**Hand-over after the customer visit**

The customer rents out small robot arms by the week. Hirers crash them, and the workshop swaps motors between hires. It wants a strain wave gear reducer for the wrist joints, without a motor: ratio 50, 3,000 a year.

Duty:
- 16 N m out with 2,000 rpm in, for 10,000 hours. 34 N m at each start and stop, 70 N m in a crash. Input speed up to 7,300 rpm.
- The next link hangs on the unit alone: 3,200 N axial, 2,100 N radial and 64 N m of tilt, possibly together.
- Backlash at the output of 20 arcsec at most.
- After a motor swap the shaft may sit 0.15 mm off centre.
- Dusty indoor air, any attitude, no grease outside.

What it fits:
- Joint housing: 63 H7 bore. The flange has six 4.5 mm holes and six M4 threads in turn on a 71 mm circle.
- Motor adapter: 48 H7 recess for a 2 mm high pilot, and a flat face round it. Inside the recess is a hole 30 mm across, 11 mm deep from the flange face, with a tool hole from the side, closed by a plug, 6.5 mm below that face.
- Motor shaft: 8 mm with a 3 mm key.
- Link: six M5 screws on 27 mm, and a 10 mm stub, 8 mm long, with its own O-ring.

Limits: 88 mm across, 52 mm long overall, 0.8 kg.

We should aim for a works cost of 250 euros. The maker is a precision turning and gear-cutting shop. It hardens steel only as the last step before grinding, and it grinds only round and flat faces.

## Design

**What the hire asks of the gear**

10,000 hours at 2,000 rpm is 1.2 thousand million input turns, and each turn bends the toothed rim twice. So 34 N m must lie within the endurance of every bending part, while 70 N m need only be survived. At the input, 70 / 50 is 1.4 N m, or about 2 N m if I allow for 70% efficiency.

I want a thin steel cup with its closed end bolted to the output and its open end toward the motor. A flat gear with two toothed rings would be shorter, but its second mesh adds play, and I have 20 arcsec. A hat-shaped gear gives a wide through-hole that nobody asked for, and its brim needs bolts outside the cup, where the 63 mm bore leaves little room.

**102 teeth inside a 48 mm pilot**

Ratio 50 with a two-tooth difference means 100 teeth on the cup and 102 in the ring. The ring's teeth run out through the pilot, so their roots must stay well inside 48 mm. Module 0.5 would put the ring's pitch circle at 51 mm, so I take 0.4 and shift the profile outward to suit a bought flexible bearing of 41.7 mm. The ring's roots then lie on 44.76 mm, which leaves 1.6 mm of pilot wall.

A special S-shaped flank would need its own hob. With 250 euros to hold, I use a plain round-tipped hob and shape the ring's broach to the envelope of the tooth that it leaves. The rim is bent 0.32 mm out and in at the balls, where the teeth mesh 0.36 mm deep.

Ring gear and flange are one piece of ductile iron. An aluminium flange round a separate gear would save weight, but the whole unit comes to about 0.7 kg in iron and needs no such joint. The teeth cannot be ground after hardening, so I buy hollow bar that is already austempered to 300 HB, turn and drill it, and broach last. Past the teeth the bore opens to 46 mm, which lets the broach run out. The flange is 79 mm across, 4 mm beyond the bolt circle all round.

**A cup that bends and still carries torque**

Thin steel bends at low stress, and thick steel carries torque. Under the teeth the rim is 0.4 mm thick, so the wave alone bends it by about 206,000 × 0.2 × 3 × 0.32 / 21² = 90 MPa, before any notch effect. Wall and diaphragm are 0.2 mm. The diaphragm is weakest where the boss's blend ends, at 14.5 mm radius. There 34 N m gives 34,000 / (2π × 14.5² × 0.2) = 129 MPa of shear, or 147 MPa at the thin end of the tolerance, 0.175 mm. The wave adds 160 MPa of bending there.

The cup is alloy steel 42CrMo4, bought as bar at 38 HRC because it too cannot be hardened after its teeth are cut. It is bored and ground while thick, turned thin over a plug and then hobbed. The bent cup flares toward its rim, so the tooth flanks taper by 0.3 degrees and the tips fall away behind the balls.

Six M5 screws at 9 N m clamp the boss with about 9 kN each. With a friction of 0.15 at 9.5 mm radius they hold 77 N m. That is close to 70, so three spring pins back them up. A clamp plate under the heads centres the cup and stops the pins. Its flat ends at 27 mm, level with the boss, and its edge is rounded so that the diaphragm can move.

**An oval turned by an off-centre shaft**

At 7,300 rpm the cup's bore would slide on a plain cam at 16 m/s, so balls must run between them. The flexible bearing is pressed on an oval cam with 0.01 mm of interference.

A cam fixed to the shaft would be simplest. But the teeth mesh 0.42 mm deep at the rim in a ring 0.52 mm deep, which leaves 0.10 mm at the tips, and the shaft may be 0.15 mm off. So the cam floats 0.2 mm each way on the hub, driven through a ring with crossed lugs. Lugs and slots are flat, so they can be ground to 0.015 mm of play. Over 25.5 mm of lug, two pairs give 2 × 2 × 0.015 / 25.5 / 50, which is 10 arcsec at the output.

The shop cannot grind the oval. Grinding it outside would cost more, so it is finish-milled in 42CrMo4 at 30 HRC. Cams, cups and rings are gauged, sorted in 0.004 mm steps and matched to mesh without play.

The hub stands 9.5 mm below the flange face, which puts its two set screws outside the gear, in line with the adapter's tool hole.

**Carrying the link in the length that is left**

Two thin ball bearings, each 7 mm wide, would take 14 mm where one row of crossed rollers takes 5.3, and would bring the unit to about 55 mm. I use 28 rollers of 4 mm on a 42.5 mm circle, with raceways ground straight into the outer ring and the output ring.

With all loads together, the worst roller sees 430 N axially from tilt (64 / (0.02125 × 7)), 229 N from thrust (3,200 / 14) and 300 N radially (2,100 / 7). At 45 degrees that adds up to about 1,360 N on the flank. Over 2.7 mm of contact it gives roughly 3,100 MPa, against the 4,000 MPa usually allowed for a static roller contact.

A split outer ring would be easy to fill, but its preload would depend on screw tension, and the preload is only 0.003 mm. So the ring is whole, and the rollers go in through a 7 mm hole. A pinned plug closes it and is ground with the raceway. About 960 N pushes outward on the plug, which shears the 3 mm pin at 68 MPa.

Both rings and the plug are 100Cr6. Outer ring and plug are through-hardened. The output ring is induction hardened only at its raceway and seal track, so its threads stay soft.

Ten M3 screws at 2 N m hold the bearing to the gear with 3.3 kN each. Tilt, thrust and the radial load, which acts 6.5 mm above the joint, together take under 0.9 kN of that at the worst screw.

A lip seal with a dust lip runs on the output ring, and O-rings close the joint and the motor face. The link's O-ring closes the centre, and threadlocker seals the cup screws.

**Assembly and service**

The bearing is filled, plugged and sealed first. Cup and clamp plate are screwed on from below, then the pins are driven from the output face and the screws tightened. The ring gear slides over the cup. Hub, lug ring, cam with its bearing, washer and circlip go in as one unit from the motor side, and come out the same way. The motor-side O-ring goes in last. The hub's end clears the cup screws by 1.4 mm. No cables pass through.

**Against the visit note**

- Ratio 100 / 2 = 50 and all the given fits: met, by 63 h7 and 48 h7 seats, holes on 71 and 27 mm, an 8 H7 bore with a 3 mm keyway, and 11 mm of free bore for the 8 mm stub.
- 79 mm across (88 allowed), 46.5 mm long (52), about 0.7 kg (0.8): met.
- Hub room: met, 9.5 of 11 mm deep and 24.8 of 30 mm across.
- Shaft offset: met, 0.2 mm of float for 0.15 mm.
- Link loads: met as static loads for rollers, plug pin and ring screws, by the sums above. The rollers' life over 24 million output turns isn't shown: it must be worked out once the customer says how long full loads last.
- Backlash: 10 arcsec from the coupling. That the matched teeth add none is to be tested, as is the lugs' wear.
- 16 N m for 10,000 hours: to be tested. I estimate 11,600 hours for the flexible bearing.
- 34 N m: to be tested. The tooth roots are the weak spot, at an estimated 520 MPa against an endurance limit near 600, and 570 if the torque reverses. First samples need a life test.
- 70 N m: to be tested. I expect it just to bring the skin of the roots to yield, so the customer must say how many crashes a cup has to survive. If samples fail that count, the hob needs a rounder tip.
- 7,300 rpm and tightness: to be tested. The loading plug has only its 0.01 mm fit to hold the grease, and the spring pins' holes, open at the output face, have only the clamped faces of the cup's boss. Whichever seeps needs sealing compound.
- Works cost at 3,000 a year: not costed, which must be done before release. The plain hob, the bar bought hard, the bought flexible bearing and the milled, sorted cam serve it.

Two more points stay open. The plug's pin sits only one diameter from the plug's edge, because the ring's wall has no more room. The 960 N shears the 1.5 mm web there at 46 MPa, so it is quench cracks that samples must be checked for. And the cup draws the cam inward with an estimated 150 N, which the hub's set screws must hold on the motor shaft; their grip has yet to be worked out.

design.py (build123d, millimetres) builds the pieces and their assembly, and ends with product, the parts list, where each made piece names the folder of its shop programs. Its other words: bodies: what moves as one, the first standing still; joins: how the copies of a body hold; joints: a tree, each at 0 in the pose drawn; flexible: thin and springy; couples: gears, screws, belts and cables; order: each copy with the way it comes from, and how far; show: about six seconds of the product at work; stands: false if it is held, hung or bolted down; mounted: what a wall, door or bench holds; hosted: borne by the machine named in part_of; planet: wheels on a carrier; bends: pressed aside as the other moves; part_of: the larger machine; carries: the load of its use; yearly: how many are made in a year; spec: the ratings, loads, sizes and flows of such a product; tolerances: datums, sizes and fits that matter, by piece.

FILE: design.py
"""Size 17 cup-type strain wave gear unit: ratio 50, crossed roller output bearing, self-aligning input."""

from math import atan, cos, degrees, hypot, pi, radians, sin, sqrt, tan

from build123d import *


EDGE, SMALL_EDGE = 0.5, 0.3  # chamfers
ROOT = 0.5  # radius in the corners of hardened rings
HOLE_EDGE = 0.15  # countersink at the mouths of holes
SLIP = 0.01  # play of a centring spigot, off the shaft
DRILL_POINT = 140
PITCH = {3: 0.5, 4: 0.7, 5: 0.8}  # metric coarse threads
CLEARANCE = {3: 3.4, 4: 4.5, 5: 5.5}

# Gearing: 100 teeth in 102, so the cup falls back one turn in 50
RATIO = 50
CUP_TEETH = 2 * RATIO
RING_TEETH = CUP_TEETH + 2
MODULE, PRESSURE_ANGLE, HOB_TIP_R = 0.4, 14.5, 0.08
CUP_PITCH_R = MODULE * CUP_TEETH / 2
WAVE = 0.8 * MODULE  # how far the rim is bent out and in at the balls; with this much a tooth travels along the ring's flank, and about 40 teeth lie within 0.01 of it
WORKING_DEPTH = 0.9 * MODULE  # at the balls; 0.42 at the rim, where the cup flares
CUP_TIP_D, CUP_ROOT_D = 43.8, 42.5
RING_TIP_D = CUP_TIP_D + 2 * (WAVE - WORKING_DEPTH)
RING_GAP = ((43.9, 0.628), (44.1, 0.511), (44.6, 0.248))  # diameter and width: a convex arc on the envelope of the cup's tooth over its whole face
RING_MOUTH_W = 0.79  # the gap at the tips: each flank curls away there, so a tooth of the loaded cup comes in clear of the corner
RING_ROOT_D = 44.76
GRADE = 0.004  # cups are gauged over pins, rings between pins and cams across the oval; they are sorted in these steps and matched to mesh without play

# Ratings: 16 N m at 2,000 rpm in, 34 N m at start and stop, 7,300 rpm at most
MOMENTARY_TORQUE, TILT_MOMENT = 70, 64  # N m
AXIAL_LOAD, RADIAL_LOAD = 3200, 2100

# Circular spline; z = 0 is the flange's motor face
FLANGE_D, FLANGE_T = 79, 8
PILOT_D, PILOT_H = 48, 2  # size 17 motor pilot, 48 h7
BAND_D, BAND_H = 63, 4  # size 17 housing band, 63 h7
BODY_D, BODY_H = 62, 21
MOUNT_PCD, MOUNT_N, MOUNT_THREAD = 71, 6, 4  # size 17 flange: 6 x 4.5 and 6 x M4 in turn on 71
MOUNT_ANGLE = 48
MOUNT_TAP_ANGLE = MOUNT_ANGLE - 180 / MOUNT_N
RING_TEETH_W = 10
CAVITY_D = 46  # grease room round the cup
SPIGOT_D, SPIGOT_H, RECESS_H = 48, 3.5, 3.8  # centres the bearing on the teeth
JOINT_CORD, JOINT_GLAND_D, JOINT_GLAND_H = 1, 50.8, 0.8  # O-ring 48 x 1 round the spigot
FACE_RING_BORE, FACE_CORD = 54, 1.5  # O-ring toward the motor adapter
FACE_GLAND_D, FACE_GLAND_W, FACE_GLAND_H = FACE_RING_BORE + 0.2, 2, 1.15  # the ring is stretched into it
SCREW_PCD, SCREW_N, SCREW_D, SCREW_L = 56, 10, 3, 20
SCREW_TAP_DEPTH, SCREW_DRILL_DEPTH = 9.5, 11
KNURL_N, KNURL_H, KNURL_W = 30, 1.9, 0.2  # straight knurl on the screws' heads
LOCK_BORE, LOCK_D, LOCK_T = 3.2, 5.5, 0.45  # serrated lock washer for M3

# Bearing outer ring; z = 0 is the face that sits on the circular spline
OUTER_H = 11.5
COLLAR_D, COLLAR_H = 49.5, 4
SEAL_BORE, SEAL_D, SEAL_H = 38, 47, 4
SEAL_GRIP = 0.2  # its rubber is oversize at the case and undersize at the lip
SEAL_POCKETS, SEAL_POCKET_PCD, SEAL_POCKET_ANGLE = 8, 44, 8
SEAL_POCKET_W, SEAL_POCKET_L, SEAL_POCKET_DEPTH = 0.9, 4, 0.6
PLUG_ANGLE = 126
PLUG_PIN_PCD = 54.5  # the pin lies midway between the raceway's relief and the plug's slot, with webs of over 1.5 for the quench
PLUG_D, PLUG_PIN_D, PLUG_PIN_L, PLUG_PIN_SUNK = 7, 3, 10, 0.5
PLUG_HEAD_D, PLUG_HEAD_T, PLUG_SUNK, PLUG_HEAD_PLAY = 8, 0.6, 0.3, 0.1  # its head stops in a counterbore
PLUG_SLOT_W, PLUG_SLOT_DEPTH = 1, 0.4  # a screwdriver turns it in line; the slot lies across the pin, so it weakens little of the web behind it
PLUG_END = BODY_D / 2 - PLUG_SUNK
PLUG_SEAT = PLUG_END - PLUG_HEAD_T

# Crossed roller set
ROLLER_PCD, ROLLER_N, ROLLER_D, ROLLER_L = 42.5, 28, 4, 3.8
ROLLER_DROP = 9.5  # from the output face to the rollers' plane
SEPARATOR_D, SEPARATOR_T = 3.6, 0.7
PRELOAD = 0.003  # rollers are picked by grade to be this much larger than the room between the ground raceways
VEE = (ROLLER_D - PRELOAD) / sqrt(2)  # from the roller circle to the apex of each raceway
RELIEF_W, RELIEF_DEPTH = 1, 0.1  # grinding relief, and how far it passes the apex
OUTER_LAND_D, INNER_LAND_D = ROLLER_PCD + 0.8, ROLLER_PCD - 0.8

# Output ring; z = 0 is the face that the cup is screwed to
OUTPUT_H, INNER_LAND_H = 14, 8.5
FACE_D, FACE_STEP = 33.6, 0.5
OUTPUT_BORE = 10  # size 17 output pilot, 10 H7
OUTPUT_PCD, OUTPUT_N, OUTPUT_THREAD = 27, 6, 5  # size 17 output face: 6 x M5 on 27
OUTPUT_TAP_DEPTH, OUTPUT_DRILL_DEPTH = 10, 11.5
CUP_SCREW_PCD, CUP_SCREW_N, CUP_SCREW_D, CUP_SCREW_ANGLE = 19, 6, 5, 30
CUP_SCREW_L = 12
DOWEL_PCD, DOWEL_N, DOWEL_D, DOWEL_ANGLE = 15, 3, 2.5, 60
DOWEL_L, DOWEL_WALL, DOWEL_SLIT = 8, 0.5, 0.3  # slotted spring pins

# Flexible bearing 30.3 x 41.7 x 6.2
FLEX_BORE, FLEX_D, FLEX_W, FLEX_EDGE = 30.3, 41.7, 6.2, 0.4
FLEX_PLAY = 0.008  # what is left of its 0.02 of radial play once it is pressed on
BALL_N, BALL_D, BALL_PCD, TRACK_DEPTH = 23, 4, 36.3, 0.25
CAGE_T, CAGE_BACK, CAGE_FINGER, CAGE_PLAY = 1.6, 2.9, 1, 0.15

# Flexspline; z = 0 is its rim
CUP_BORE, CUP_L, CUP_CORNER = FLEX_D + SLIP, 24.5, 1.2
CUP_WALL = 0.2  # wall and diaphragm; the wave bends the diaphragm by 160 MPa at the boss, under half of what the steel endures
CUP_WALL_BAND = 0.025  # plus or minus
MOUTH_D, MOUTH_L = CUP_BORE + 2 * SMALL_EDGE, 0.5  # with the bearing's own edge this lead-in catches the oval 0.37 off centre
CUP_TEETH_W, CUP_TEETH_RUNOUT = 8.5, 2
CUP_TEETH_END = CUP_TEETH_W + CUP_TEETH_RUNOUT
LEAD_ANGLE, CROWN_Z = 0.3, 8  # the bent cup flares, so both flanks of each tooth fall away on this slope from its thickest plane
TIP_LAND_W, TIP_DROP = 3.6, 0.25  # behind the balls the wave is lower, and the tips fall away this much
BOSS_D, BOSS_T, BOSS_BLEND = 27, 3, 1
CUP_FLOOR = CUP_L - BOSS_T

# Clamp plate; z = 0 is the face under the screw heads
CLAMP_T, CLAMP_ROUND, CLAMP_SPIGOT_H = 2, 1, 6
CLAMP_D = BOSS_D + 2 * CLAMP_ROUND  # its flat ends with the cup's boss, and the screw heads bear wholly inside its rim
CLAMP_BORE = 7  # the centre stays open until the driven link closes it with an O-ring of its own

# Cam and Oldham coupling
CAM_BORE, CAM_NOSE_H = 18.4, 1
CAM_SEAT_D = FLEX_BORE + 0.01  # mean diameter of the oval; the press stretches the bearing's thin ring by 70 MPa
CAM_LIFT = WAVE + (FLEX_PLAY + SLIP) / 2  # the oval also takes up the play in and round the bearing; it is finish-milled and graded, not ground
CAM_SHOULDER_D, CAM_SHOULDER_T = 32.4, 0.8
OLDHAM_D, OLDHAM_BORE, OLDHAM_T = 26, 18.6, 2
SLOT_W, SLOT_DEPTH = 5, 1.5
LUG_W, LUG_H = SLOT_W - 0.015, SLOT_DEPTH - 0.1  # lugs and slots are ground; their play is 10 arcsec at the output
END_FLOAT = 0.1
CAM_SEAT_TOP = CAM_NOSE_H + FLEX_W
CAM_H = CAM_SEAT_TOP + CAM_SHOULDER_T + SLOT_DEPTH

# Hub; z = 0 is its motor end
HUB_D, HUB_REACH = 18, 9.5
HUB_BORE, KEY_W, KEY_TO = 8, 3, 5.4  # motor shaft 8 H7 with a 3 mm key
HUB_FLANGE_T, HUB_SLOT_DEPTH = 2, 2.2
SET_D, SET_L, SET_Z, SET_ANGLES = 3, 4, 3, (135, 225)
CLIP_GROOVE_D, CLIP_GROOVE_W, CLIP_T, CLIP_BACK, CLIP_LUG = 17, 1.3, 1.2, 2.4, 3.9  # DIN 471 for an 18 shaft
CLIP_TOP = 7
WASHER_BORE, WASHER_D, WASHER_T = 18.2, 23, 0.5

# Heights in the unit, from the hub's end
Z_FLANGE = HUB_REACH
Z_JOINT = Z_FLANGE + BODY_H
Z_SEAT = Z_JOINT + OUTER_H
Z_FACE = Z_SEAT + COLLAR_H + FACE_STEP
Z_ROLLERS = Z_FACE - ROLLER_DROP
Z_OUTPUT = Z_FACE - OUTPUT_H
Z_CUP = Z_OUTPUT - CUP_L
Z_CLAMP = Z_CUP + CUP_FLOOR - CLAMP_T
Z_CAM = CLIP_TOP + WASHER_T
Z_BALLS = Z_CAM + CAM_NOSE_H + FLEX_W / 2
Z_OLDHAM = Z_CAM + CAM_H
HUB_NECK_L = Z_OLDHAM + OLDHAM_T + END_FLOAT
HUB_L = HUB_NECK_L + HUB_FLANGE_T
OUTER_RACE_Z, INNER_RACE_Z = Z_ROLLERS - Z_JOINT, Z_ROLLERS - Z_OUTPUT

OUTPUT_ANGLE = 21.4
INPUT_ANGLE = -RATIO * OUTPUT_ANGLE % 180 + 180  # the cam's long axis lies where the teeth are in step

UP = (Align.CENTER, Align.CENTER, Align.MIN)
DOWN = (Align.CENTER, Align.CENTER, Align.MAX)


def half_section(*corners):
    """The half section of a turned piece through corners (diameter, z)."""
    with BuildSketch(Plane.XZ) as section:
        Polygon(*[(d / 2, z) for d, z in corners], align=None)
    return section.sketch


def rims(part, *places):
    """The circular edges about the axis at places (diameter, z)."""
    circles = part.edges().filter_by(GeomType.CIRCLE)
    return [e for e in circles for d, z in places if abs(e.radius - d / 2) < 1e-4 and (e.arc_center - Vector(0, 0, z)).length < 1e-4]


def raceway(land_d, z):
    """Corners of a 90 degree raceway with its relief, from its lower edge on the land to its upper one."""
    side = 1 if land_d > ROLLER_PCD else -1
    apex_d = ROLLER_PCD + side * 2 * VEE
    half = abs(apex_d - land_d) / 2
    lower = [(land_d, -half), (apex_d - side * RELIEF_W, -RELIEF_W / 2), (apex_d + side * 2 * RELIEF_DEPTH, -RELIEF_W / 2)]
    return [(d, z + h) for d, h in lower] + [(d, z - h) for d, h in reversed(lower)]


def polar(r, angle):
    return r * cos(angle), r * sin(angle)


def ring_gap():
    """The tip's corner and three points on the flank of the circular spline's gap on +X."""
    return [(sqrt(d**2 - width**2) / 2, width / 2) for d, width in ((RING_TIP_D, RING_MOUTH_W), *RING_GAP)]


def ring_gap_line():
    """That gap from tip to tip: a round root, and on each side a convex flank that runs into its tip relief."""
    side = ring_gap()
    other = [(x, -y) for x, y in side]
    with BuildLine() as gap:
        ThreePointArc(other[-1], (RING_ROOT_D / 2, 0), side[-1])
        for tip, *points in (side, other):
            flank = ThreePointArc(*reversed(points))
            TangentArc(flank @ 1, tip, tangent=flank % 1)
    return gap.line


def hobbed(slope):
    """Radius, and angle from the gap's middle, of the point that the hob's round tip cuts where its edge has that slope."""
    a = radians(slope)
    r = CUP_ROOT_D / 2 + HOB_TIP_R * (1 - sin(a))
    aside = (r - CUP_PITCH_R) / tan(a)
    return hypot(r, aside), (aside + HOB_TIP_R * cos(a)) / CUP_PITCH_R - atan(aside / r)


def lead_turn(z):
    """The angle by which the taper has widened a gap of the cup on each side at that height."""
    return abs(CROWN_Z - z) * tan(radians(LEAD_ANGLE)) / CUP_PITCH_R


def cup_gap(z):
    """The section at that height of the gap on +X between the cup's teeth."""
    flank = [polar(r, angle + lead_turn(z)) for r, angle in map(hobbed, (55, 40, 30, 25, 21, 18, 16, 13))]
    other = [(x, -y) for x, y in flank]
    with BuildSketch(Plane.XY.offset(z)) as gap:
        with BuildLine():
            Spline(*reversed(other), (CUP_ROOT_D / 2, 0), *flank)
            Line(flank[-1], other[-1])
        make_face()
    return gap.sketch


def oval(d):
    """Half axes of a ring of that diameter when the cam has bent it."""
    return d / 2 + CAM_LIFT, d / 2 - CAM_LIFT


def blind_thread(d, tap_depth, drill_depth):
    """A blind tapped hole below z = 0, with its countersink and the drill's point."""
    core = d - PITCH[d]
    point = core / 2 / tan(radians(DRILL_POINT / 2))
    with BuildPart() as hole:
        revolve(half_section((0, 0), (d + 2 * HOLE_EDGE, 0), (d, -HOLE_EDGE), (d, -tap_depth), (core, -tap_depth), (core, -drill_depth), (0, -drill_depth - point)), Axis.Z)
    return hole.part


def sunk_hole(d, depth, edge=HOLE_EDGE):
    CounterSinkHole(d / 2, d / 2 + edge, depth, counter_sink_angle=90)


def make_circular_spline():
    band_top, teeth_top, recess_z = FLANGE_T + BAND_H, RING_TEETH_W - PILOT_H, BODY_H - RECESS_H
    gland_z = BODY_H - JOINT_GLAND_H
    screw_hole = blind_thread(SCREW_D, SCREW_TAP_DEPTH, SCREW_DRILL_DEPTH)
    flanks, tip = ring_gap_line(), ring_gap()[0]
    with BuildSketch() as gap:
        with BuildLine():
            add(flanks)
            Polyline(tip, (CUP_ROOT_D / 2, 0), (tip[0], -tip[1]))
        make_face()
    with BuildPart() as spline:
        revolve(half_section(
            (RING_TIP_D, -PILOT_H), (PILOT_D, -PILOT_H), (PILOT_D, 0), (FLANGE_D, 0), (FLANGE_D, FLANGE_T), (BAND_D, FLANGE_T),
            (BAND_D, band_top - (BAND_D - BODY_D) / 2), (BODY_D, band_top), (BODY_D, BODY_H), (JOINT_GLAND_D, BODY_H),
            (JOINT_GLAND_D, gland_z), (SPIGOT_D, gland_z), (SPIGOT_D, recess_z), (CAVITY_D, recess_z),
            (CAVITY_D, teeth_top + (CAVITY_D - RING_TIP_D) / 2), (RING_TIP_D, teeth_top)), Axis.Z)
        chamfer(rims(spline, (FLANGE_D, 0), (FLANGE_D, FLANGE_T), (RING_TIP_D, -PILOT_H)), EDGE)
        chamfer(rims(spline, (PILOT_D, -PILOT_H), (BODY_D, BODY_H), (SPIGOT_D, gland_z)), SMALL_EDGE)
        with BuildSketch():
            Circle(FACE_GLAND_D / 2 + FACE_GLAND_W)
            Circle(FACE_GLAND_D / 2, mode=Mode.SUBTRACT)
        extrude(amount=FACE_GLAND_H, mode=Mode.SUBTRACT)
        with Locations((0, 0, FLANGE_T)):
            with PolarLocations(MOUNT_PCD / 2, MOUNT_N, MOUNT_ANGLE):
                Hole(CLEARANCE[MOUNT_THREAD] / 2, FLANGE_T)
            with PolarLocations(MOUNT_PCD / 2, MOUNT_N, MOUNT_TAP_ANGLE):
                Hole(MOUNT_THREAD / 2, FLANGE_T)
        mouths = [e for e in spline.edges().filter_by(GeomType.CIRCLE) if e.radius < MOUNT_THREAD]
        chamfer(mouths, HOLE_EDGE)
        with Locations((0, 0, BODY_H)), PolarLocations(SCREW_PCD / 2, SCREW_N):
            add(screw_hole, mode=Mode.SUBTRACT)
        with BuildSketch(Plane.XY.offset(-PILOT_H)), PolarLocations(0, RING_TEETH, 180 / RING_TEETH):
            add(gap.sketch)
        extrude(amount=PILOT_H + BODY_H, mode=Mode.SUBTRACT)
    return spline.part


def make_outer_ring():
    """The loading hole lies on +X, midway between two screws."""
    top, spigot_d = OUTER_H + COLLAR_H, SPIGOT_D - SLIP
    with BuildPart() as ring:
        revolve(half_section(
            (OUTER_LAND_D, top - SEAL_H), (SEAL_D, top - SEAL_H), (SEAL_D, top), (COLLAR_D, top), (COLLAR_D, OUTER_H), (BODY_D, OUTER_H),
            (BODY_D, 0), (spigot_d, 0), (spigot_d, -SPIGOT_H), (OUTER_LAND_D, -SPIGOT_H), *raceway(OUTER_LAND_D, OUTER_RACE_Z)), Axis.Z)
        chamfer(rims(ring, (BODY_D, OUTER_H), (OUTER_LAND_D, -SPIGOT_H)), EDGE)
        chamfer(rims(ring, (BODY_D, 0), (spigot_d, -SPIGOT_H), (COLLAR_D, top), (SEAL_D, top)), SMALL_EDGE)
        fillet(rims(ring, (spigot_d, 0), (COLLAR_D, OUTER_H), (SEAL_D, top - SEAL_H)), ROOT)
        with Locations((0, 0, OUTER_H)):
            with PolarLocations(SCREW_PCD / 2, SCREW_N, 180 / SCREW_N):
                sunk_hole(CLEARANCE[SCREW_D], OUTER_H)
            with Locations((PLUG_PIN_PCD / 2, 0)):
                sunk_hole(PLUG_PIN_D, OUTER_H, SMALL_EDGE)
        with Locations(Location((PLUG_SEAT, 0, OUTER_RACE_Z), (0, 90, 0))):
            Cylinder(PLUG_HEAD_D / 2, BODY_D / 2 - PLUG_SEAT, align=UP, mode=Mode.SUBTRACT)
            sunk_hole(PLUG_D, PLUG_SEAT)
    return ring.part


def make_loading_plug():
    """It is pinned into the outer ring before the raceway is ground through both, so its flanks lie flush; the origin is the centre of the roller set."""
    plug_d, end = PLUG_D - SLIP, Plane.YZ.offset(PLUG_END)
    with BuildPart() as plug:
        with BuildSketch(Plane.YZ.offset(OUTER_LAND_D / 2)):
            Circle(plug_d / 2)
        extrude(amount=PLUG_SEAT - OUTER_LAND_D / 2)
        chamfer(plug.faces().sort_by(Axis.X)[0].edges(), SMALL_EDGE)
        with BuildSketch(end):
            Circle((PLUG_HEAD_D - PLUG_HEAD_PLAY) / 2)
        extrude(amount=-PLUG_HEAD_T)
        revolve(half_section(*raceway(OUTER_LAND_D, 0)), Axis.Z, mode=Mode.SUBTRACT)
        with Locations((PLUG_PIN_PCD / 2, 0, plug_d / 2)):
            sunk_hole(PLUG_PIN_D, PLUG_D, EDGE)
        with Locations(end):
            Box(PLUG_HEAD_D, PLUG_SLOT_W, PLUG_SLOT_DEPTH, align=DOWN, mode=Mode.SUBTRACT)
    return plug.part


def make_output_ring():
    step_z = OUTPUT_H - FACE_STEP
    load_hole = blind_thread(OUTPUT_THREAD, OUTPUT_TAP_DEPTH, OUTPUT_DRILL_DEPTH)
    with BuildPart() as ring:
        revolve(half_section(
            (OUTPUT_BORE, 0), (INNER_LAND_D, 0), *raceway(INNER_LAND_D, INNER_RACE_Z), (INNER_LAND_D, INNER_LAND_H), (SEAL_BORE, INNER_LAND_H),
            (SEAL_BORE, step_z), (FACE_D, step_z), (FACE_D, OUTPUT_H), (OUTPUT_BORE, OUTPUT_H)), Axis.Z)
        chamfer(rims(ring, (SEAL_BORE, step_z), (INNER_LAND_D, 0)), EDGE)
        chamfer(rims(ring, (OUTPUT_BORE, 0), (OUTPUT_BORE, OUTPUT_H), (INNER_LAND_D, INNER_LAND_H)), SMALL_EDGE)
        chamfer(rims(ring, (FACE_D, OUTPUT_H)), HOLE_EDGE)
        fillet(rims(ring, (SEAL_BORE, INNER_LAND_H)), ROOT)
        with Locations((0, 0, OUTPUT_H)):
            with PolarLocations(OUTPUT_PCD / 2, OUTPUT_N):
                add(load_hole, mode=Mode.SUBTRACT)
            with PolarLocations(CUP_SCREW_PCD / 2, CUP_SCREW_N, CUP_SCREW_ANGLE):
                sunk_hole(CUP_SCREW_D, OUTPUT_H)
            with PolarLocations(DOWEL_PCD / 2, DOWEL_N, DOWEL_ANGLE):
                sunk_hole(DOWEL_D, OUTPUT_H, SMALL_EDGE)
        with PolarLocations(CUP_SCREW_PCD / 2, CUP_SCREW_N, CUP_SCREW_ANGLE):
            Cone(CUP_SCREW_D / 2 + SMALL_EDGE, CUP_SCREW_D / 2, SMALL_EDGE, align=UP, mode=Mode.SUBTRACT)
        with PolarLocations(DOWEL_PCD / 2, DOWEL_N, DOWEL_ANGLE):
            Cone(DOWEL_D / 2 + HOLE_EDGE, DOWEL_D / 2, HOLE_EDGE, align=UP, mode=Mode.SUBTRACT)
    return ring.part


def make_flexspline():
    """Drawn round, as it is cut; the wave generator bends its rim into mesh."""
    wall_d, back = CUP_BORE + 2 * CUP_WALL, CUP_FLOOR + CUP_WALL
    sections = [cup_gap(z) for z in (0, CROWN_Z, CUP_TEETH_END)]
    with BuildPart() as gap:
        loft(sections, ruled=True)
    with BuildPart() as cup:
        revolve(half_section(
            (CUP_BORE, MOUTH_L), (MOUTH_D, 0), (CUP_TIP_D, 0), (CUP_TIP_D, TIP_LAND_W), (CUP_TIP_D - 2 * TIP_DROP, CUP_TEETH_W), (wall_d, CUP_TEETH_END),
            (wall_d, back), (BOSS_D, back), (BOSS_D, CUP_L), (OUTPUT_BORE, CUP_L), (OUTPUT_BORE, CUP_FLOOR), (CUP_BORE, CUP_FLOOR)), Axis.Z)
        fillet(rims(cup, (CUP_BORE, CUP_FLOOR)), CUP_CORNER)
        fillet(rims(cup, (wall_d, back)), CUP_CORNER + CUP_WALL)
        fillet(rims(cup, (BOSS_D, back)), BOSS_BLEND)
        chamfer(rims(cup, (CUP_TIP_D, 0), (BOSS_D, CUP_L), (OUTPUT_BORE, CUP_FLOOR)), SMALL_EDGE)
        with Locations((0, 0, CUP_L)):
            with PolarLocations(CUP_SCREW_PCD / 2, CUP_SCREW_N, CUP_SCREW_ANGLE):
                Hole(CLEARANCE[CUP_SCREW_D] / 2, BOSS_T)
            with PolarLocations(DOWEL_PCD / 2, DOWEL_N, DOWEL_ANGLE):
                sunk_hole(DOWEL_D, BOSS_T, SMALL_EDGE)
        with PolarLocations(0, CUP_TEETH):
            add(gap.part, mode=Mode.SUBTRACT)
    return cup.part


def make_clamp_plate():
    """Its spigot centres the cup on the output ring, its face stops the spring pins, and its rounded edge leaves the diaphragm free."""
    top, spigot_d = CLAMP_T + CLAMP_SPIGOT_H, OUTPUT_BORE - SLIP
    with BuildPart() as plate:
        revolve(half_section((CLAMP_BORE, 0), (CLAMP_D, 0), (CLAMP_D, CLAMP_T), (spigot_d, CLAMP_T), (spigot_d, top), (CLAMP_BORE, top)), Axis.Z)
        fillet(rims(plate, (CLAMP_D, CLAMP_T)), CLAMP_ROUND)
        chamfer(rims(plate, (CLAMP_D, 0), (spigot_d, top)), SMALL_EDGE)
        with PolarLocations(CUP_SCREW_PCD / 2, CUP_SCREW_N, CUP_SCREW_ANGLE):
            Hole(CLEARANCE[CUP_SCREW_D] / 2)
    return plate.part


def make_cam():
    """The oval's long axis and the two slots lie along X."""
    with BuildPart() as cam:
        Cylinder(WASHER_D / 2, CAM_NOSE_H, align=UP)
        with BuildSketch(Plane.XY.offset(CAM_NOSE_H)):
            Ellipse(*oval(CAM_SEAT_D))
        extrude(amount=FLEX_W)
        chamfer(cam.edges().filter_by(GeomType.ELLIPSE).sort_by(Axis.Z)[0], SMALL_EDGE)
        with Locations((0, 0, CAM_SEAT_TOP)):
            Cylinder(CAM_SHOULDER_D / 2, CAM_SHOULDER_T, align=UP)
        with Locations((0, 0, CAM_H)):
            Cylinder(OLDHAM_D / 2, SLOT_DEPTH, align=DOWN)
            Hole(CAM_BORE / 2)
        chamfer(rims(cam, (CAM_BORE, 0), (CAM_BORE, CAM_H)), SMALL_EDGE)
        with Locations((0, 0, CAM_H)):
            Box(CAM_SHOULDER_D, SLOT_W, SLOT_DEPTH, align=DOWN, mode=Mode.SUBTRACT)
    return cam.part


def make_oldham_ring():
    """Lugs along X slide in the cam, lugs along Y in the hub."""
    with BuildPart() as ring:
        with Locations((0, 0, -LUG_H)):
            Cylinder(OLDHAM_D / 2, OLDHAM_T + 2 * LUG_H, align=UP)
        Hole(OLDHAM_BORE / 2)
        chamfer(ring.edges().filter_by(GeomType.CIRCLE), SMALL_EDGE)
        for face, turn, way in ((0, 0, -1), (OLDHAM_T, 90, 1)):
            with BuildSketch(Plane.XY.offset(face)):
                Circle(OLDHAM_D)
                Rectangle(2 * OLDHAM_D, LUG_W, rotation=turn, mode=Mode.SUBTRACT)
            extrude(amount=way * LUG_H, mode=Mode.SUBTRACT)
    return ring.part


def make_hub():
    """The keyway lies on +X, the coupling slot along Y."""
    groove_z = CLIP_TOP - CLIP_GROOVE_W
    with BuildPart() as hub:
        revolve(half_section(
            (HUB_BORE, 0), (HUB_D, 0), (HUB_D, groove_z), (CLIP_GROOVE_D, groove_z), (CLIP_GROOVE_D, CLIP_TOP), (HUB_D, CLIP_TOP),
            (HUB_D, HUB_NECK_L), (OLDHAM_D, HUB_NECK_L), (OLDHAM_D, HUB_L), (HUB_BORE, HUB_L)), Axis.Z)
        chamfer(rims(hub, (HUB_D, 0), (HUB_BORE, 0), (OLDHAM_D, HUB_L)), SMALL_EDGE)
        with Locations((0, 0, HUB_L)):
            Box(SLOT_W, OLDHAM_D + 1, HUB_SLOT_DEPTH, align=DOWN, mode=Mode.SUBTRACT)
        Box(KEY_TO, KEY_W, HUB_L, align=(Align.MIN, Align.CENTER, Align.MIN), mode=Mode.SUBTRACT)
        for angle in SET_ANGLES:
            with Locations(at(SET_Z, angle) * Pos(HUB_D / 2, 0) * Rot(0, 90, 0)):
                sunk_hole(SET_D, HUB_D / 2, SMALL_EDGE)
    return hub.part


def make_washer(bore, d, thickness):
    with BuildPart() as washer:
        Cylinder(d / 2, thickness, align=UP)
        Hole(bore / 2)
    return washer.part


def make_thrust_washer():
    return make_washer(WASHER_BORE, WASHER_D, WASHER_T)


# Bought parts


def ball_track():
    """The room that the balls sweep round the oval; z = 0 is their plane."""
    with BuildPart() as track:
        with BuildLine() as path:
            EllipticalCenterArc((0, 0), *oval(BALL_PCD), start_angle=0, arc_size=360)
        with BuildSketch(Plane.XZ), Locations((oval(BALL_PCD)[0], 0)):
            Circle(BALL_D / 2 + FLEX_PLAY / 4)
        sweep(path=path.line)
    return track.part


def make_flex_inner_ring():
    """Oval, as it sits on the cam."""
    track = ball_track()
    with BuildPart() as ring:
        with BuildSketch():
            Ellipse(*oval(BALL_PCD - BALL_D + 2 * TRACK_DEPTH))
            Ellipse(*oval(FLEX_BORE), mode=Mode.SUBTRACT)
        extrude(amount=FLEX_W / 2, both=True)
        add(track, mode=Mode.SUBTRACT)
    return ring.part


def make_flex_outer_ring():
    """Oval, as the balls hold it."""
    track = ball_track()
    with BuildPart() as ring:
        with BuildSketch():
            Ellipse(*oval(FLEX_D))
        extrude(amount=FLEX_W / 2, both=True)
        chamfer(ring.edges().filter_by(GeomType.ELLIPSE), FLEX_EDGE)
        with BuildSketch():
            Ellipse(*oval(BALL_PCD + BALL_D - 2 * TRACK_DEPTH))
        extrude(amount=FLEX_W / 2, both=True, mode=Mode.SUBTRACT)
        add(track, mode=Mode.SUBTRACT)
    return ring.part


def make_cage():
    """A crown cage whose pockets snap over the balls."""
    with BuildPart() as cage:
        revolve(half_section((BALL_PCD - CAGE_T, -CAGE_FINGER), (BALL_PCD + CAGE_T, -CAGE_FINGER), (BALL_PCD + CAGE_T, CAGE_BACK), (BALL_PCD - CAGE_T, CAGE_BACK)), Axis.Z)
        with PolarLocations(BALL_PCD / 2, BALL_N):
            Cylinder((BALL_D + CAGE_PLAY) / 2, BALL_D, rotation=(0, 90, 0), mode=Mode.SUBTRACT)
    return cage.part


def make_ball():
    with BuildPart() as ball:
        Sphere(BALL_D / 2)
    return ball.part


def make_roller():
    with BuildPart() as roller:
        Cylinder(ROLLER_D / 2, ROLLER_L)
        chamfer(roller.edges().filter_by(GeomType.CIRCLE), HOLE_EDGE)
    return roller.part


def make_separator():
    with BuildPart() as separator:
        Cylinder(SEPARATOR_D / 2, SEPARATOR_T)
    return separator.part


def make_lip_seal():
    """Open side down, toward the grease: the main lip below, a dust lip above, moulding pockets in its face."""
    lip, case, top = SEAL_BORE, SEAL_D + SEAL_GRIP, SEAL_H
    with BuildPart() as seal:
        revolve(half_section(
            (case - 1.2, 0), (case, 0.7), (case, top - 0.4), (case - 0.8, top), (case - 1.4, top), (case - 1.6, top - 0.2), (lip + 2.6, top - 0.2),
            (lip + 2.4, top), (lip + 1.8, top), (lip + 1.2, top - 0.8), (lip, top - 0.6), (lip, top - 0.9), (lip + 1.2, top - 1.6),
            (lip - SEAL_GRIP, 1), (lip + 1, 0.3), (lip + 2.6, 0.3), (lip + 2.6, top - 1.2), (case - 2, top - 1.2), (case - 2, 0)), Axis.Z)
        with BuildSketch(Plane.XY.offset(top)), PolarLocations(SEAL_POCKET_PCD / 2, SEAL_POCKETS):
            Rectangle(SEAL_POCKET_W, SEAL_POCKET_L)
        extrude(amount=-SEAL_POCKET_DEPTH, mode=Mode.SUBTRACT)
    return seal.part


def make_o_ring(bore, cord):
    with BuildPart() as ring:
        Torus((bore + cord) / 2, cord / 2)
    return ring.part


def make_circlip():
    """The lugs lie on +X."""
    bore_r, offset_x, gap, lug_w, eye_d = CLIP_GROOVE_D / 2, 0.6, 2, 3.8, 2
    with BuildPart() as clip:
        with BuildSketch():
            Circle(bore_r + CLIP_LUG)
            Rectangle(HUB_D, gap + 2 * lug_w, align=(Align.MIN, Align.CENTER), mode=Mode.INTERSECT)
            with Locations((-offset_x, 0)):
                Circle(bore_r + CLIP_BACK - offset_x)
            Circle(bore_r, mode=Mode.SUBTRACT)
            Rectangle(HUB_D, gap, align=(Align.MIN, Align.CENTER), mode=Mode.SUBTRACT)
            with Locations((bore_r + CLIP_LUG - eye_d, 0)), GridLocations(0, gap + lug_w, 1, 2):
                Circle(eye_d / 2, mode=Mode.SUBTRACT)
        extrude(amount=CLIP_T)
    return clip.part


def make_cap_screw(d, length):
    head_d, key = {3: (5.5, 2.5), 5: (8.5, 4)}[d]
    with BuildPart() as screw:
        Cylinder(head_d / 2, d, align=UP)
        Cylinder(d / 2, length, align=DOWN)
        fillet(rims(screw, (head_d, d)), 0.17 * d)
        chamfer(rims(screw, (d, -length)), 0.12 * d)
        with BuildSketch(Plane.XY.offset(d)):
            RegularPolygon(key / 2, 6, major_radius=False)
        extrude(amount=-0.55 * d, mode=Mode.SUBTRACT)
    return screw.part


def make_ring_screw():
    """Knurled below the smooth crown of its head."""
    plain = make_cap_screw(SCREW_D, SCREW_L)
    with BuildPart() as screw:
        add(plain)
        with BuildSketch(), PolarLocations(plain.bounding_box().max.X, KNURL_N, 180 / KNURL_N):
            Rectangle(KNURL_W, KNURL_W, rotation=45)
        extrude(amount=KNURL_H, mode=Mode.SUBTRACT)
    return screw.part


def make_set_screw():
    with BuildPart() as screw:
        Cylinder(SET_D / 2, SET_L, align=DOWN)
        chamfer(rims(screw, (SET_D, -SET_L)), 0.12 * SET_D)
        with BuildSketch():
            RegularPolygon(SET_D / 4, 6, major_radius=False)
        extrude(amount=-SET_D / 2, mode=Mode.SUBTRACT)
    return screw.part


def make_dowel(d, length):
    with BuildPart() as dowel:
        Cylinder(d / 2, length, align=UP)
        chamfer(dowel.edges().filter_by(GeomType.CIRCLE), 0.1 * d)
    return dowel.part


def make_spring_pin():
    """The slit lies on +X, square to the torque that the pin carries."""
    with BuildPart() as pin:
        add(make_dowel(DOWEL_D, DOWEL_L))
        Hole(DOWEL_D / 2 - DOWEL_WALL)
        Box(DOWEL_D, DOWEL_SLIT, DOWEL_L, align=(Align.MIN, Align.CENTER, Align.MIN), mode=Mode.SUBTRACT)
    return pin.part


def at(z, angle=0):
    return Location((0, 0, z), (0, 0, angle))


def round_axis(pcd, count, z, angle=0):
    return [at(z, angle + 360 * k / count) * Pos(pcd / 2, 0) for k in range(count)]


def ball_place(k):
    angle, (long, short) = 2 * pi * k / BALL_N, oval(BALL_PCD)
    return at(Z_BALLS, INPUT_ANGLE + degrees(angle)) * Pos(long * short / hypot(short * cos(angle), long * sin(angle)), 0)


def roller_place(k):
    return at(Z_ROLLERS, PLUG_ANGLE + k * ROLLER_STEP) * Pos(ROLLER_PCD / 2, 0) * Rot(0, 45 * (-1) ** k, 0)


def toward(angle):
    return [cos(radians(angle)), sin(radians(angle)), 0]


ROLLER_STEP = 360 / ROLLER_N
ROLLER_SWING = ROLLER_D * cos(radians(45))  # the raceways touch a roller this much inside and outside the roller circle, on diameter
CAGE_RATIO = (ROLLER_PCD - ROLLER_SWING) / (2 * ROLLER_PCD)
ROLLER_SPIN = -(1 - CAGE_RATIO) * (ROLLER_PCD - ROLLER_SWING) / ROLLER_D
SEPARATOR_LEAN = degrees(atan(sin(radians(ROLLER_STEP / 2))))  # it lies flat against both of its crossed neighbours

if __name__ == "__main__":
    roller, separator, ball, set_screw = make_roller(), make_separator(), make_ball(), make_set_screw()
    ring_screw, cup_screw = make_ring_screw(), make_cap_screw(CUP_SCREW_D, CUP_SCREW_L)
    lock_washer, dowel = make_washer(LOCK_BORE, LOCK_D, LOCK_T), make_spring_pin()
    separators = round_axis(ROLLER_PCD * cos(radians(ROLLER_STEP / 2)), ROLLER_N, Z_ROLLERS, PLUG_ANGLE + ROLLER_STEP / 2)
    assembly = Compound(children=[
        at(Z_FLANGE) * make_circular_spline(),  # Circular spline-1
        at(Z_FLANGE + FACE_GLAND_H - FACE_CORD / 2) * make_o_ring(FACE_RING_BORE, FACE_CORD),  # Face O-ring-1
        at(Z_JOINT - JOINT_GLAND_H / 2) * make_o_ring(SPIGOT_D, JOINT_CORD),  # Joint O-ring-1
        at(Z_JOINT, PLUG_ANGLE) * make_outer_ring(),  # Outer ring-1
        at(Z_ROLLERS, PLUG_ANGLE) * make_loading_plug(),  # Loading plug-1
        at(Z_JOINT, PLUG_ANGLE) * Pos(PLUG_PIN_PCD / 2, 0, OUTER_H - PLUG_PIN_SUNK - PLUG_PIN_L) * make_dowel(PLUG_PIN_D, PLUG_PIN_L),  # Plug pin-1
        at(Z_SEAT + COLLAR_H - SEAL_H, SEAL_POCKET_ANGLE) * make_lip_seal(),  # Lip seal-1
        *[place * lock_washer for place in round_axis(SCREW_PCD, SCREW_N, Z_SEAT)],  # Lock washer
        *[place * ring_screw for place in round_axis(SCREW_PCD, SCREW_N, Z_SEAT + LOCK_T)],  # Ring screw
        *[roller_place(k) * roller for k in range(ROLLER_N)],  # Roller
        *[place * Rot(90 + SEPARATOR_LEAN * (-1) ** k, 0, 0) * separator for k, place in enumerate(separators)],  # Separator
        at(Z_OUTPUT, OUTPUT_ANGLE) * make_output_ring(),  # Output ring-1
        at(Z_CUP, OUTPUT_ANGLE) * make_flexspline(),  # Flexspline-1
        at(Z_CLAMP, OUTPUT_ANGLE) * make_clamp_plate(),  # Clamp plate-1
        *[place * dowel for place in round_axis(DOWEL_PCD, DOWEL_N, Z_CUP + CUP_FLOOR, OUTPUT_ANGLE + DOWEL_ANGLE)],  # Cup dowel
        *[place * Rot(180, 0, 0) * cup_screw for place in round_axis(CUP_SCREW_PCD, CUP_SCREW_N, Z_CLAMP, OUTPUT_ANGLE + CUP_SCREW_ANGLE)],  # Cup screw
        at(0, INPUT_ANGLE) * make_hub(),  # Hub-1
        *[at(SET_Z, INPUT_ANGLE + a) * Pos(HUB_BORE / 2 + SET_L, 0) * Rot(0, 90, 0) * set_screw for a in SET_ANGLES],  # Set screw
        at(CLIP_TOP - CLIP_T, INPUT_ANGLE) * make_circlip(),  # Circlip-1
        at(CLIP_TOP) * make_thrust_washer(),  # Thrust washer-1
        at(Z_CAM, INPUT_ANGLE) * make_cam(),  # Cam-1
        at(Z_OLDHAM, INPUT_ANGLE) * make_oldham_ring(),  # Oldham ring-1
        at(Z_BALLS, INPUT_ANGLE) * make_flex_inner_ring(),  # Flexible bearing inner ring-1
        at(Z_BALLS, INPUT_ANGLE) * make_flex_outer_ring(),  # Flexible bearing outer ring-1
        at(Z_BALLS, INPUT_ANGLE) * make_cage(),  # Flexible bearing cage-1
        *[ball_place(k) * ball for k in range(BALL_N)],  # Flexible bearing ball
    ])


def copies(name, count):
    return [f"{name}-{k + 1}" for k in range(count)]


def fed(name, angle):
    """A step that feeds a roller or separator through the loading hole and on round the raceway by that angle."""
    step = {"put": [name], "from": toward(PLUG_ANGLE), "travel": 15}
    return {**step, "turn": {"at": [0, 0, Z_ROLLERS], "axis": [0, 0, 1], "angle": -angle}} if angle else step


FLEX_BEARING = "flexible ball bearing 30.3 x 41.7 x 6.2"
FLEX_PARTS = ["Flexible bearing outer ring-1", "Flexible bearing inner ring-1", "Flexible bearing cage-1", *copies("Flexible bearing ball", BALL_N)]
PACER = f"Roller-{ROLLER_N // 2 + 1}"  # the roller opposite the plug
PACER_PLACE = roller_place(ROLLER_N // 2)
ABOVE, BELOW = [0, 0, 1], [0, 0, -1]

product = {
    "name": "Strain wave gear reducer, size 17, ratio 50",
    "yearly": 3000,
    "pieces": {
        "Circular spline": {"folder": "circular_spline", "material": "ductile iron", "finish": "bright steel"},  # EN-GJS-900-8, bought as hollow bar that is austempered to 300 HB
        "Outer ring": {"folder": "outer_ring", "material": "bearing steel 100Cr6", "finish": "bright steel"},
        "Loading plug": {"folder": "loading_plug", "material": "bearing steel 100Cr6", "finish": "bright steel"},
        "Output ring": {"folder": "output_ring", "material": "bearing steel 100Cr6", "finish": "bright steel"},
        "Flexspline": {"folder": "flexspline", "material": "alloy steel 42CrMo4", "finish": "bright steel", "flexible": True},
        "Clamp plate": {"folder": "clamp_plate", "material": "steel C45", "finish": "bright steel"},
        "Cam": {"folder": "cam", "material": "alloy steel 42CrMo4", "finish": "bright steel"},  # as sold, quenched and tempered to 30 HRC
        "Oldham ring": {"folder": "oldham_ring", "material": "steel C45", "finish": "bright steel"},
        "Hub": {"folder": "hub", "material": "alloy steel 42CrMo4", "finish": "bright steel"},  # as sold, quenched and tempered to 30 HRC
        "Thrust washer": {"folder": "thrust_washer", "material": "spring steel", "finish": "bright steel"},
        "Flexible bearing inner ring": {"bought": FLEX_BEARING, "material": "bearing steel 100Cr6", "finish": "bright steel", "grams": 5.6},
        "Flexible bearing outer ring": {"bought": FLEX_BEARING, "material": "bearing steel 100Cr6", "finish": "bright steel", "grams": 5.2, "flexible": True},
        "Flexible bearing ball": {"bought": FLEX_BEARING, "material": "bearing steel 100Cr6", "finish": "chrome", "grams": 0.26},
        "Flexible bearing cage": {"bought": FLEX_BEARING, "material": "PA6", "finish": "black plastic", "grams": 0.4},
        "Roller": {"bought": "bearing roller 4 x 3.8, hardened and ground", "material": "bearing steel 100Cr6", "finish": "chrome", "grams": 0.37},
        "Separator": {"bought": "roller separator 3.6 x 0.7", "material": "PA6", "finish": "white plastic", "grams": 0.01},
        "Lip seal": {"bought": "radial shaft seal 38 x 47 x 4, steel case and garter spring", "material": "rubber NBR", "finish": "#343437 rubber", "grams": 4},
        "Joint O-ring": {"bought": "ORING 48x1", "material": "rubber NBR"},
        "Face O-ring": {"bought": "ORING 54x1.5", "material": "rubber NBR"},
        "Ring screw": {"bought": "ISO4762 M3x20", "finish": "bright steel"},  # class 12.9, tightened to 2 N m
        "Lock washer": {"bought": "serrated lock washer S3, 3.2 x 5.5 x 0.45", "material": "spring steel", "finish": "blackened steel", "grams": 0.06},
        "Cup screw": {"bought": "ISO4762 M5x12", "finish": "blackened steel"},  # class 12.9 at 9 N m; threadlocker locks and seals them
        "Cup dowel": {"bought": "slotted spring pin ISO 8752 2.5 x 8", "material": "spring steel", "finish": "blackened steel", "grams": 0.18},
        "Plug pin": {"bought": "ISO2338 3x10"},
        "Set screw": {"bought": "ISO4026 M3x4", "finish": "blackened steel"},  # set with threadlocker on the motor's shaft
        "Circlip": {"bought": "circlip DIN 471 18 x 1.2", "material": "spring steel", "finish": "blackened steel", "grams": 1.1, "flexible": True},
    },
    "bodies": {
        "housing": ["Circular spline-1"],
        "output": ["Output ring-1", "Flexspline-1", "Clamp plate-1", *copies("Cup dowel", DOWEL_N), *copies("Cup screw", CUP_SCREW_N)],
        "wave generator": ["Hub-1", "Oldham ring-1", "Cam-1", "Thrust washer-1", "Circlip-1", *copies("Set screw", len(SET_ANGLES)), *FLEX_PARTS],
        "roller set": [*(name for name in copies("Roller", ROLLER_N) if name != PACER), *copies("Separator", ROLLER_N)],
        "roller": [PACER],
    },
    "joins": [
        ["Lip seal-1", "Outer ring-1", "press"],
        ["Plug pin-1", "Outer ring-1", "press"],
        ["Plug pin-1", "Loading plug-1", "press"],
        ["Flexible bearing inner ring-1", "Cam-1", "press"],
        ["Face O-ring-1", "Circular spline-1", "press"],  # its stretch and a smear of grease hold it until the motor adapter clamps it
        *[[dowel, "Output ring-1", "press"] for dowel in copies("Cup dowel", DOWEL_N)],
    ],
    "joints": [
        {"name": "input", "type": "hinge", "on": "housing", "moves": "wave generator", "at": [0, 0, Z_BALLS], "axis": ABOVE, "hosted": True},  # the motor's bearings carry the hub
        {"name": "output", "type": "hinge", "on": "housing", "moves": "output", "at": [0, 0, Z_ROLLERS], "axis": ABOVE},
        {"name": "roller set", "type": "hinge", "on": "housing", "moves": "roller set", "at": [0, 0, Z_ROLLERS], "axis": ABOVE},
        {"name": "roller", "type": "hinge", "on": "roller set", "moves": "roller", "at": PACER_PLACE.position, "axis": Plane(PACER_PLACE).z_dir},
    ],
    "couples": [
        # The oval ring has no teeth: it presses the cup's into the fixed circular spline's at two zones, and carries these round
        {"follows": "output", "drive": "input", "ratio": (CUP_TEETH - RING_TEETH) / CUP_TEETH, "between": ["Flexspline-1", "Flexible bearing outer ring-1"]},
        # The rollers drive nothing: they are idlers that the preload keeps rolling
        {"follows": "roller set", "drive": "output", "ratio": CAGE_RATIO, "between": [PACER, "Outer ring-1"], "friction": True, "planet": True},
        {"follows": "roller", "drive": "output", "ratio": ROLLER_SPIN, "between": [PACER, "Output ring-1"], "friction": True, "planet": True},
    ],
    "bends": [["Flexspline-1", "Flexible bearing outer ring-1"]],  # the strain wave
    "order": [
        {"put": ["Outer ring-1"]},
        {"put": ["Output ring-1"], "from": ABOVE, "travel": 20},
        *[step for k in range(ROLLER_N - 1, 0, -1) for step in (fed(f"Roller-{k + 1}", k * ROLLER_STEP), fed(f"Separator-{k}", (k - 0.5) * ROLLER_STEP))],
        fed(f"Separator-{ROLLER_N}", -ROLLER_STEP / 2),
        fed("Roller-1", 0),
        {"put": ["Loading plug-1"], "from": toward(PLUG_ANGLE), "travel": 15},
        {"put": ["Plug pin-1"], "from": ABOVE, "travel": 20},
        {"put": ["Lip seal-1"], "from": ABOVE, "travel": 10},
        # The spigot centres the cup first; the screws are run in snug; the spring pins are driven from the output face down onto the plate; then the screws are tightened
        {"group": "cup and clamp", "steps": [{"put": ["Flexspline-1"]}, {"put": ["Clamp plate-1"], "from": BELOW, "travel": 35}]},
        {"put": ["@cup and clamp"], "from": BELOW, "travel": 15},
        {"put": copies("Cup screw", CUP_SCREW_N), "from": BELOW, "travel": 40},
        {"put": copies("Cup dowel", DOWEL_N), "from": ABOVE, "travel": 20},
        {"put": ["Joint O-ring-1"], "from": BELOW, "travel": 30},
        {"put": ["Circular spline-1"], "from": BELOW, "travel": 30},
        {"put": copies("Lock washer", SCREW_N), "from": ABOVE, "travel": 10},
        {"put": copies("Ring screw", SCREW_N), "from": ABOVE, "travel": 30},
        {"group": "cam and bearing", "steps": [{"put": ["Cam-1"]}, {"put": FLEX_PARTS, "from": BELOW, "travel": 12}]},
        {"group": "wave generator", "steps": [
            {"put": ["Hub-1"]},
            {"put": ["Oldham ring-1"], "from": BELOW, "travel": 25},
            {"put": ["@cam and bearing"], "from": BELOW, "travel": 22},
            {"put": ["Thrust washer-1"], "from": BELOW, "travel": 12},
            {"put": ["Circlip-1"], "from": BELOW, "travel": 12},
            *[{"put": [screw], "from": toward(INPUT_ANGLE + a), "travel": 10} for screw, a in zip(copies("Set screw", len(SET_ANGLES)), SET_ANGLES)],
        ]},
        {"put": ["@wave generator"], "from": BELOW, "travel": 20},
        {"put": ["Face O-ring-1"], "from": BELOW, "travel": 15},
    ],
    "show": [{"move": {"input": 720}, "seconds": 1.5}, {"move": {"input": 180 * RATIO}, "seconds": 2.5, "steady": True}, {"move": {"input": 0}, "seconds": 2.5}],
    "tolerances": {
        "Circular spline": {"features": [
            {"at": [BAND_D / 2, 0, FLANGE_T + BAND_H / 2], "size": "h7", "position": 0.03},
            {"at": [PILOT_D / 2, 0, -PILOT_H / 2], "size": "h7", "position": 0.04}]},
        "Flexspline": {"features": [
            {"at": [0, 0, CUP_L / 2], "d": CUP_BORE, "size": "JS6"},
            {"at": [0, 0, CUP_L / 2], "d": CUP_BORE + 2 * CUP_WALL, "size": "js8", "position": 0.03},
            {"at": [(BOSS_D + CUP_BORE) / 4, 0, CUP_FLOOR + CUP_WALL], "place": CUP_WALL_BAND}]},
        "Hub": {"features": [{"at": [-HUB_BORE / 2, 0, HUB_L / 2], "size": "H7"}]},
    },
    "stands": False,
    "mounted": ["Circular spline-1"],
    "part_of": "robot joint",
    "carries": [{"on": ["Output ring-1"], "newtons": AXIAL_LOAD}],
    "spec": {
        "size": [FLANGE_D, FLANGE_D, Z_FACE],
        "grams": 680,
        "mates": [["Circular spline-1", f"PCD {MOUNT_PCD}"], ["Output ring-1", f"PCD {OUTPUT_PCD}"]],
        "loads": [
            {"joint": "output", "newton_metres": MOMENTARY_TORQUE},
            {"on": "Output ring-1", "newtons": RADIAL_LOAD, "way": [1, 0, 0], "at": [0, 0, Z_ROLLERS + 1000 * TILT_MOMENT / RADIAL_LOAD]},
        ],
    },
}
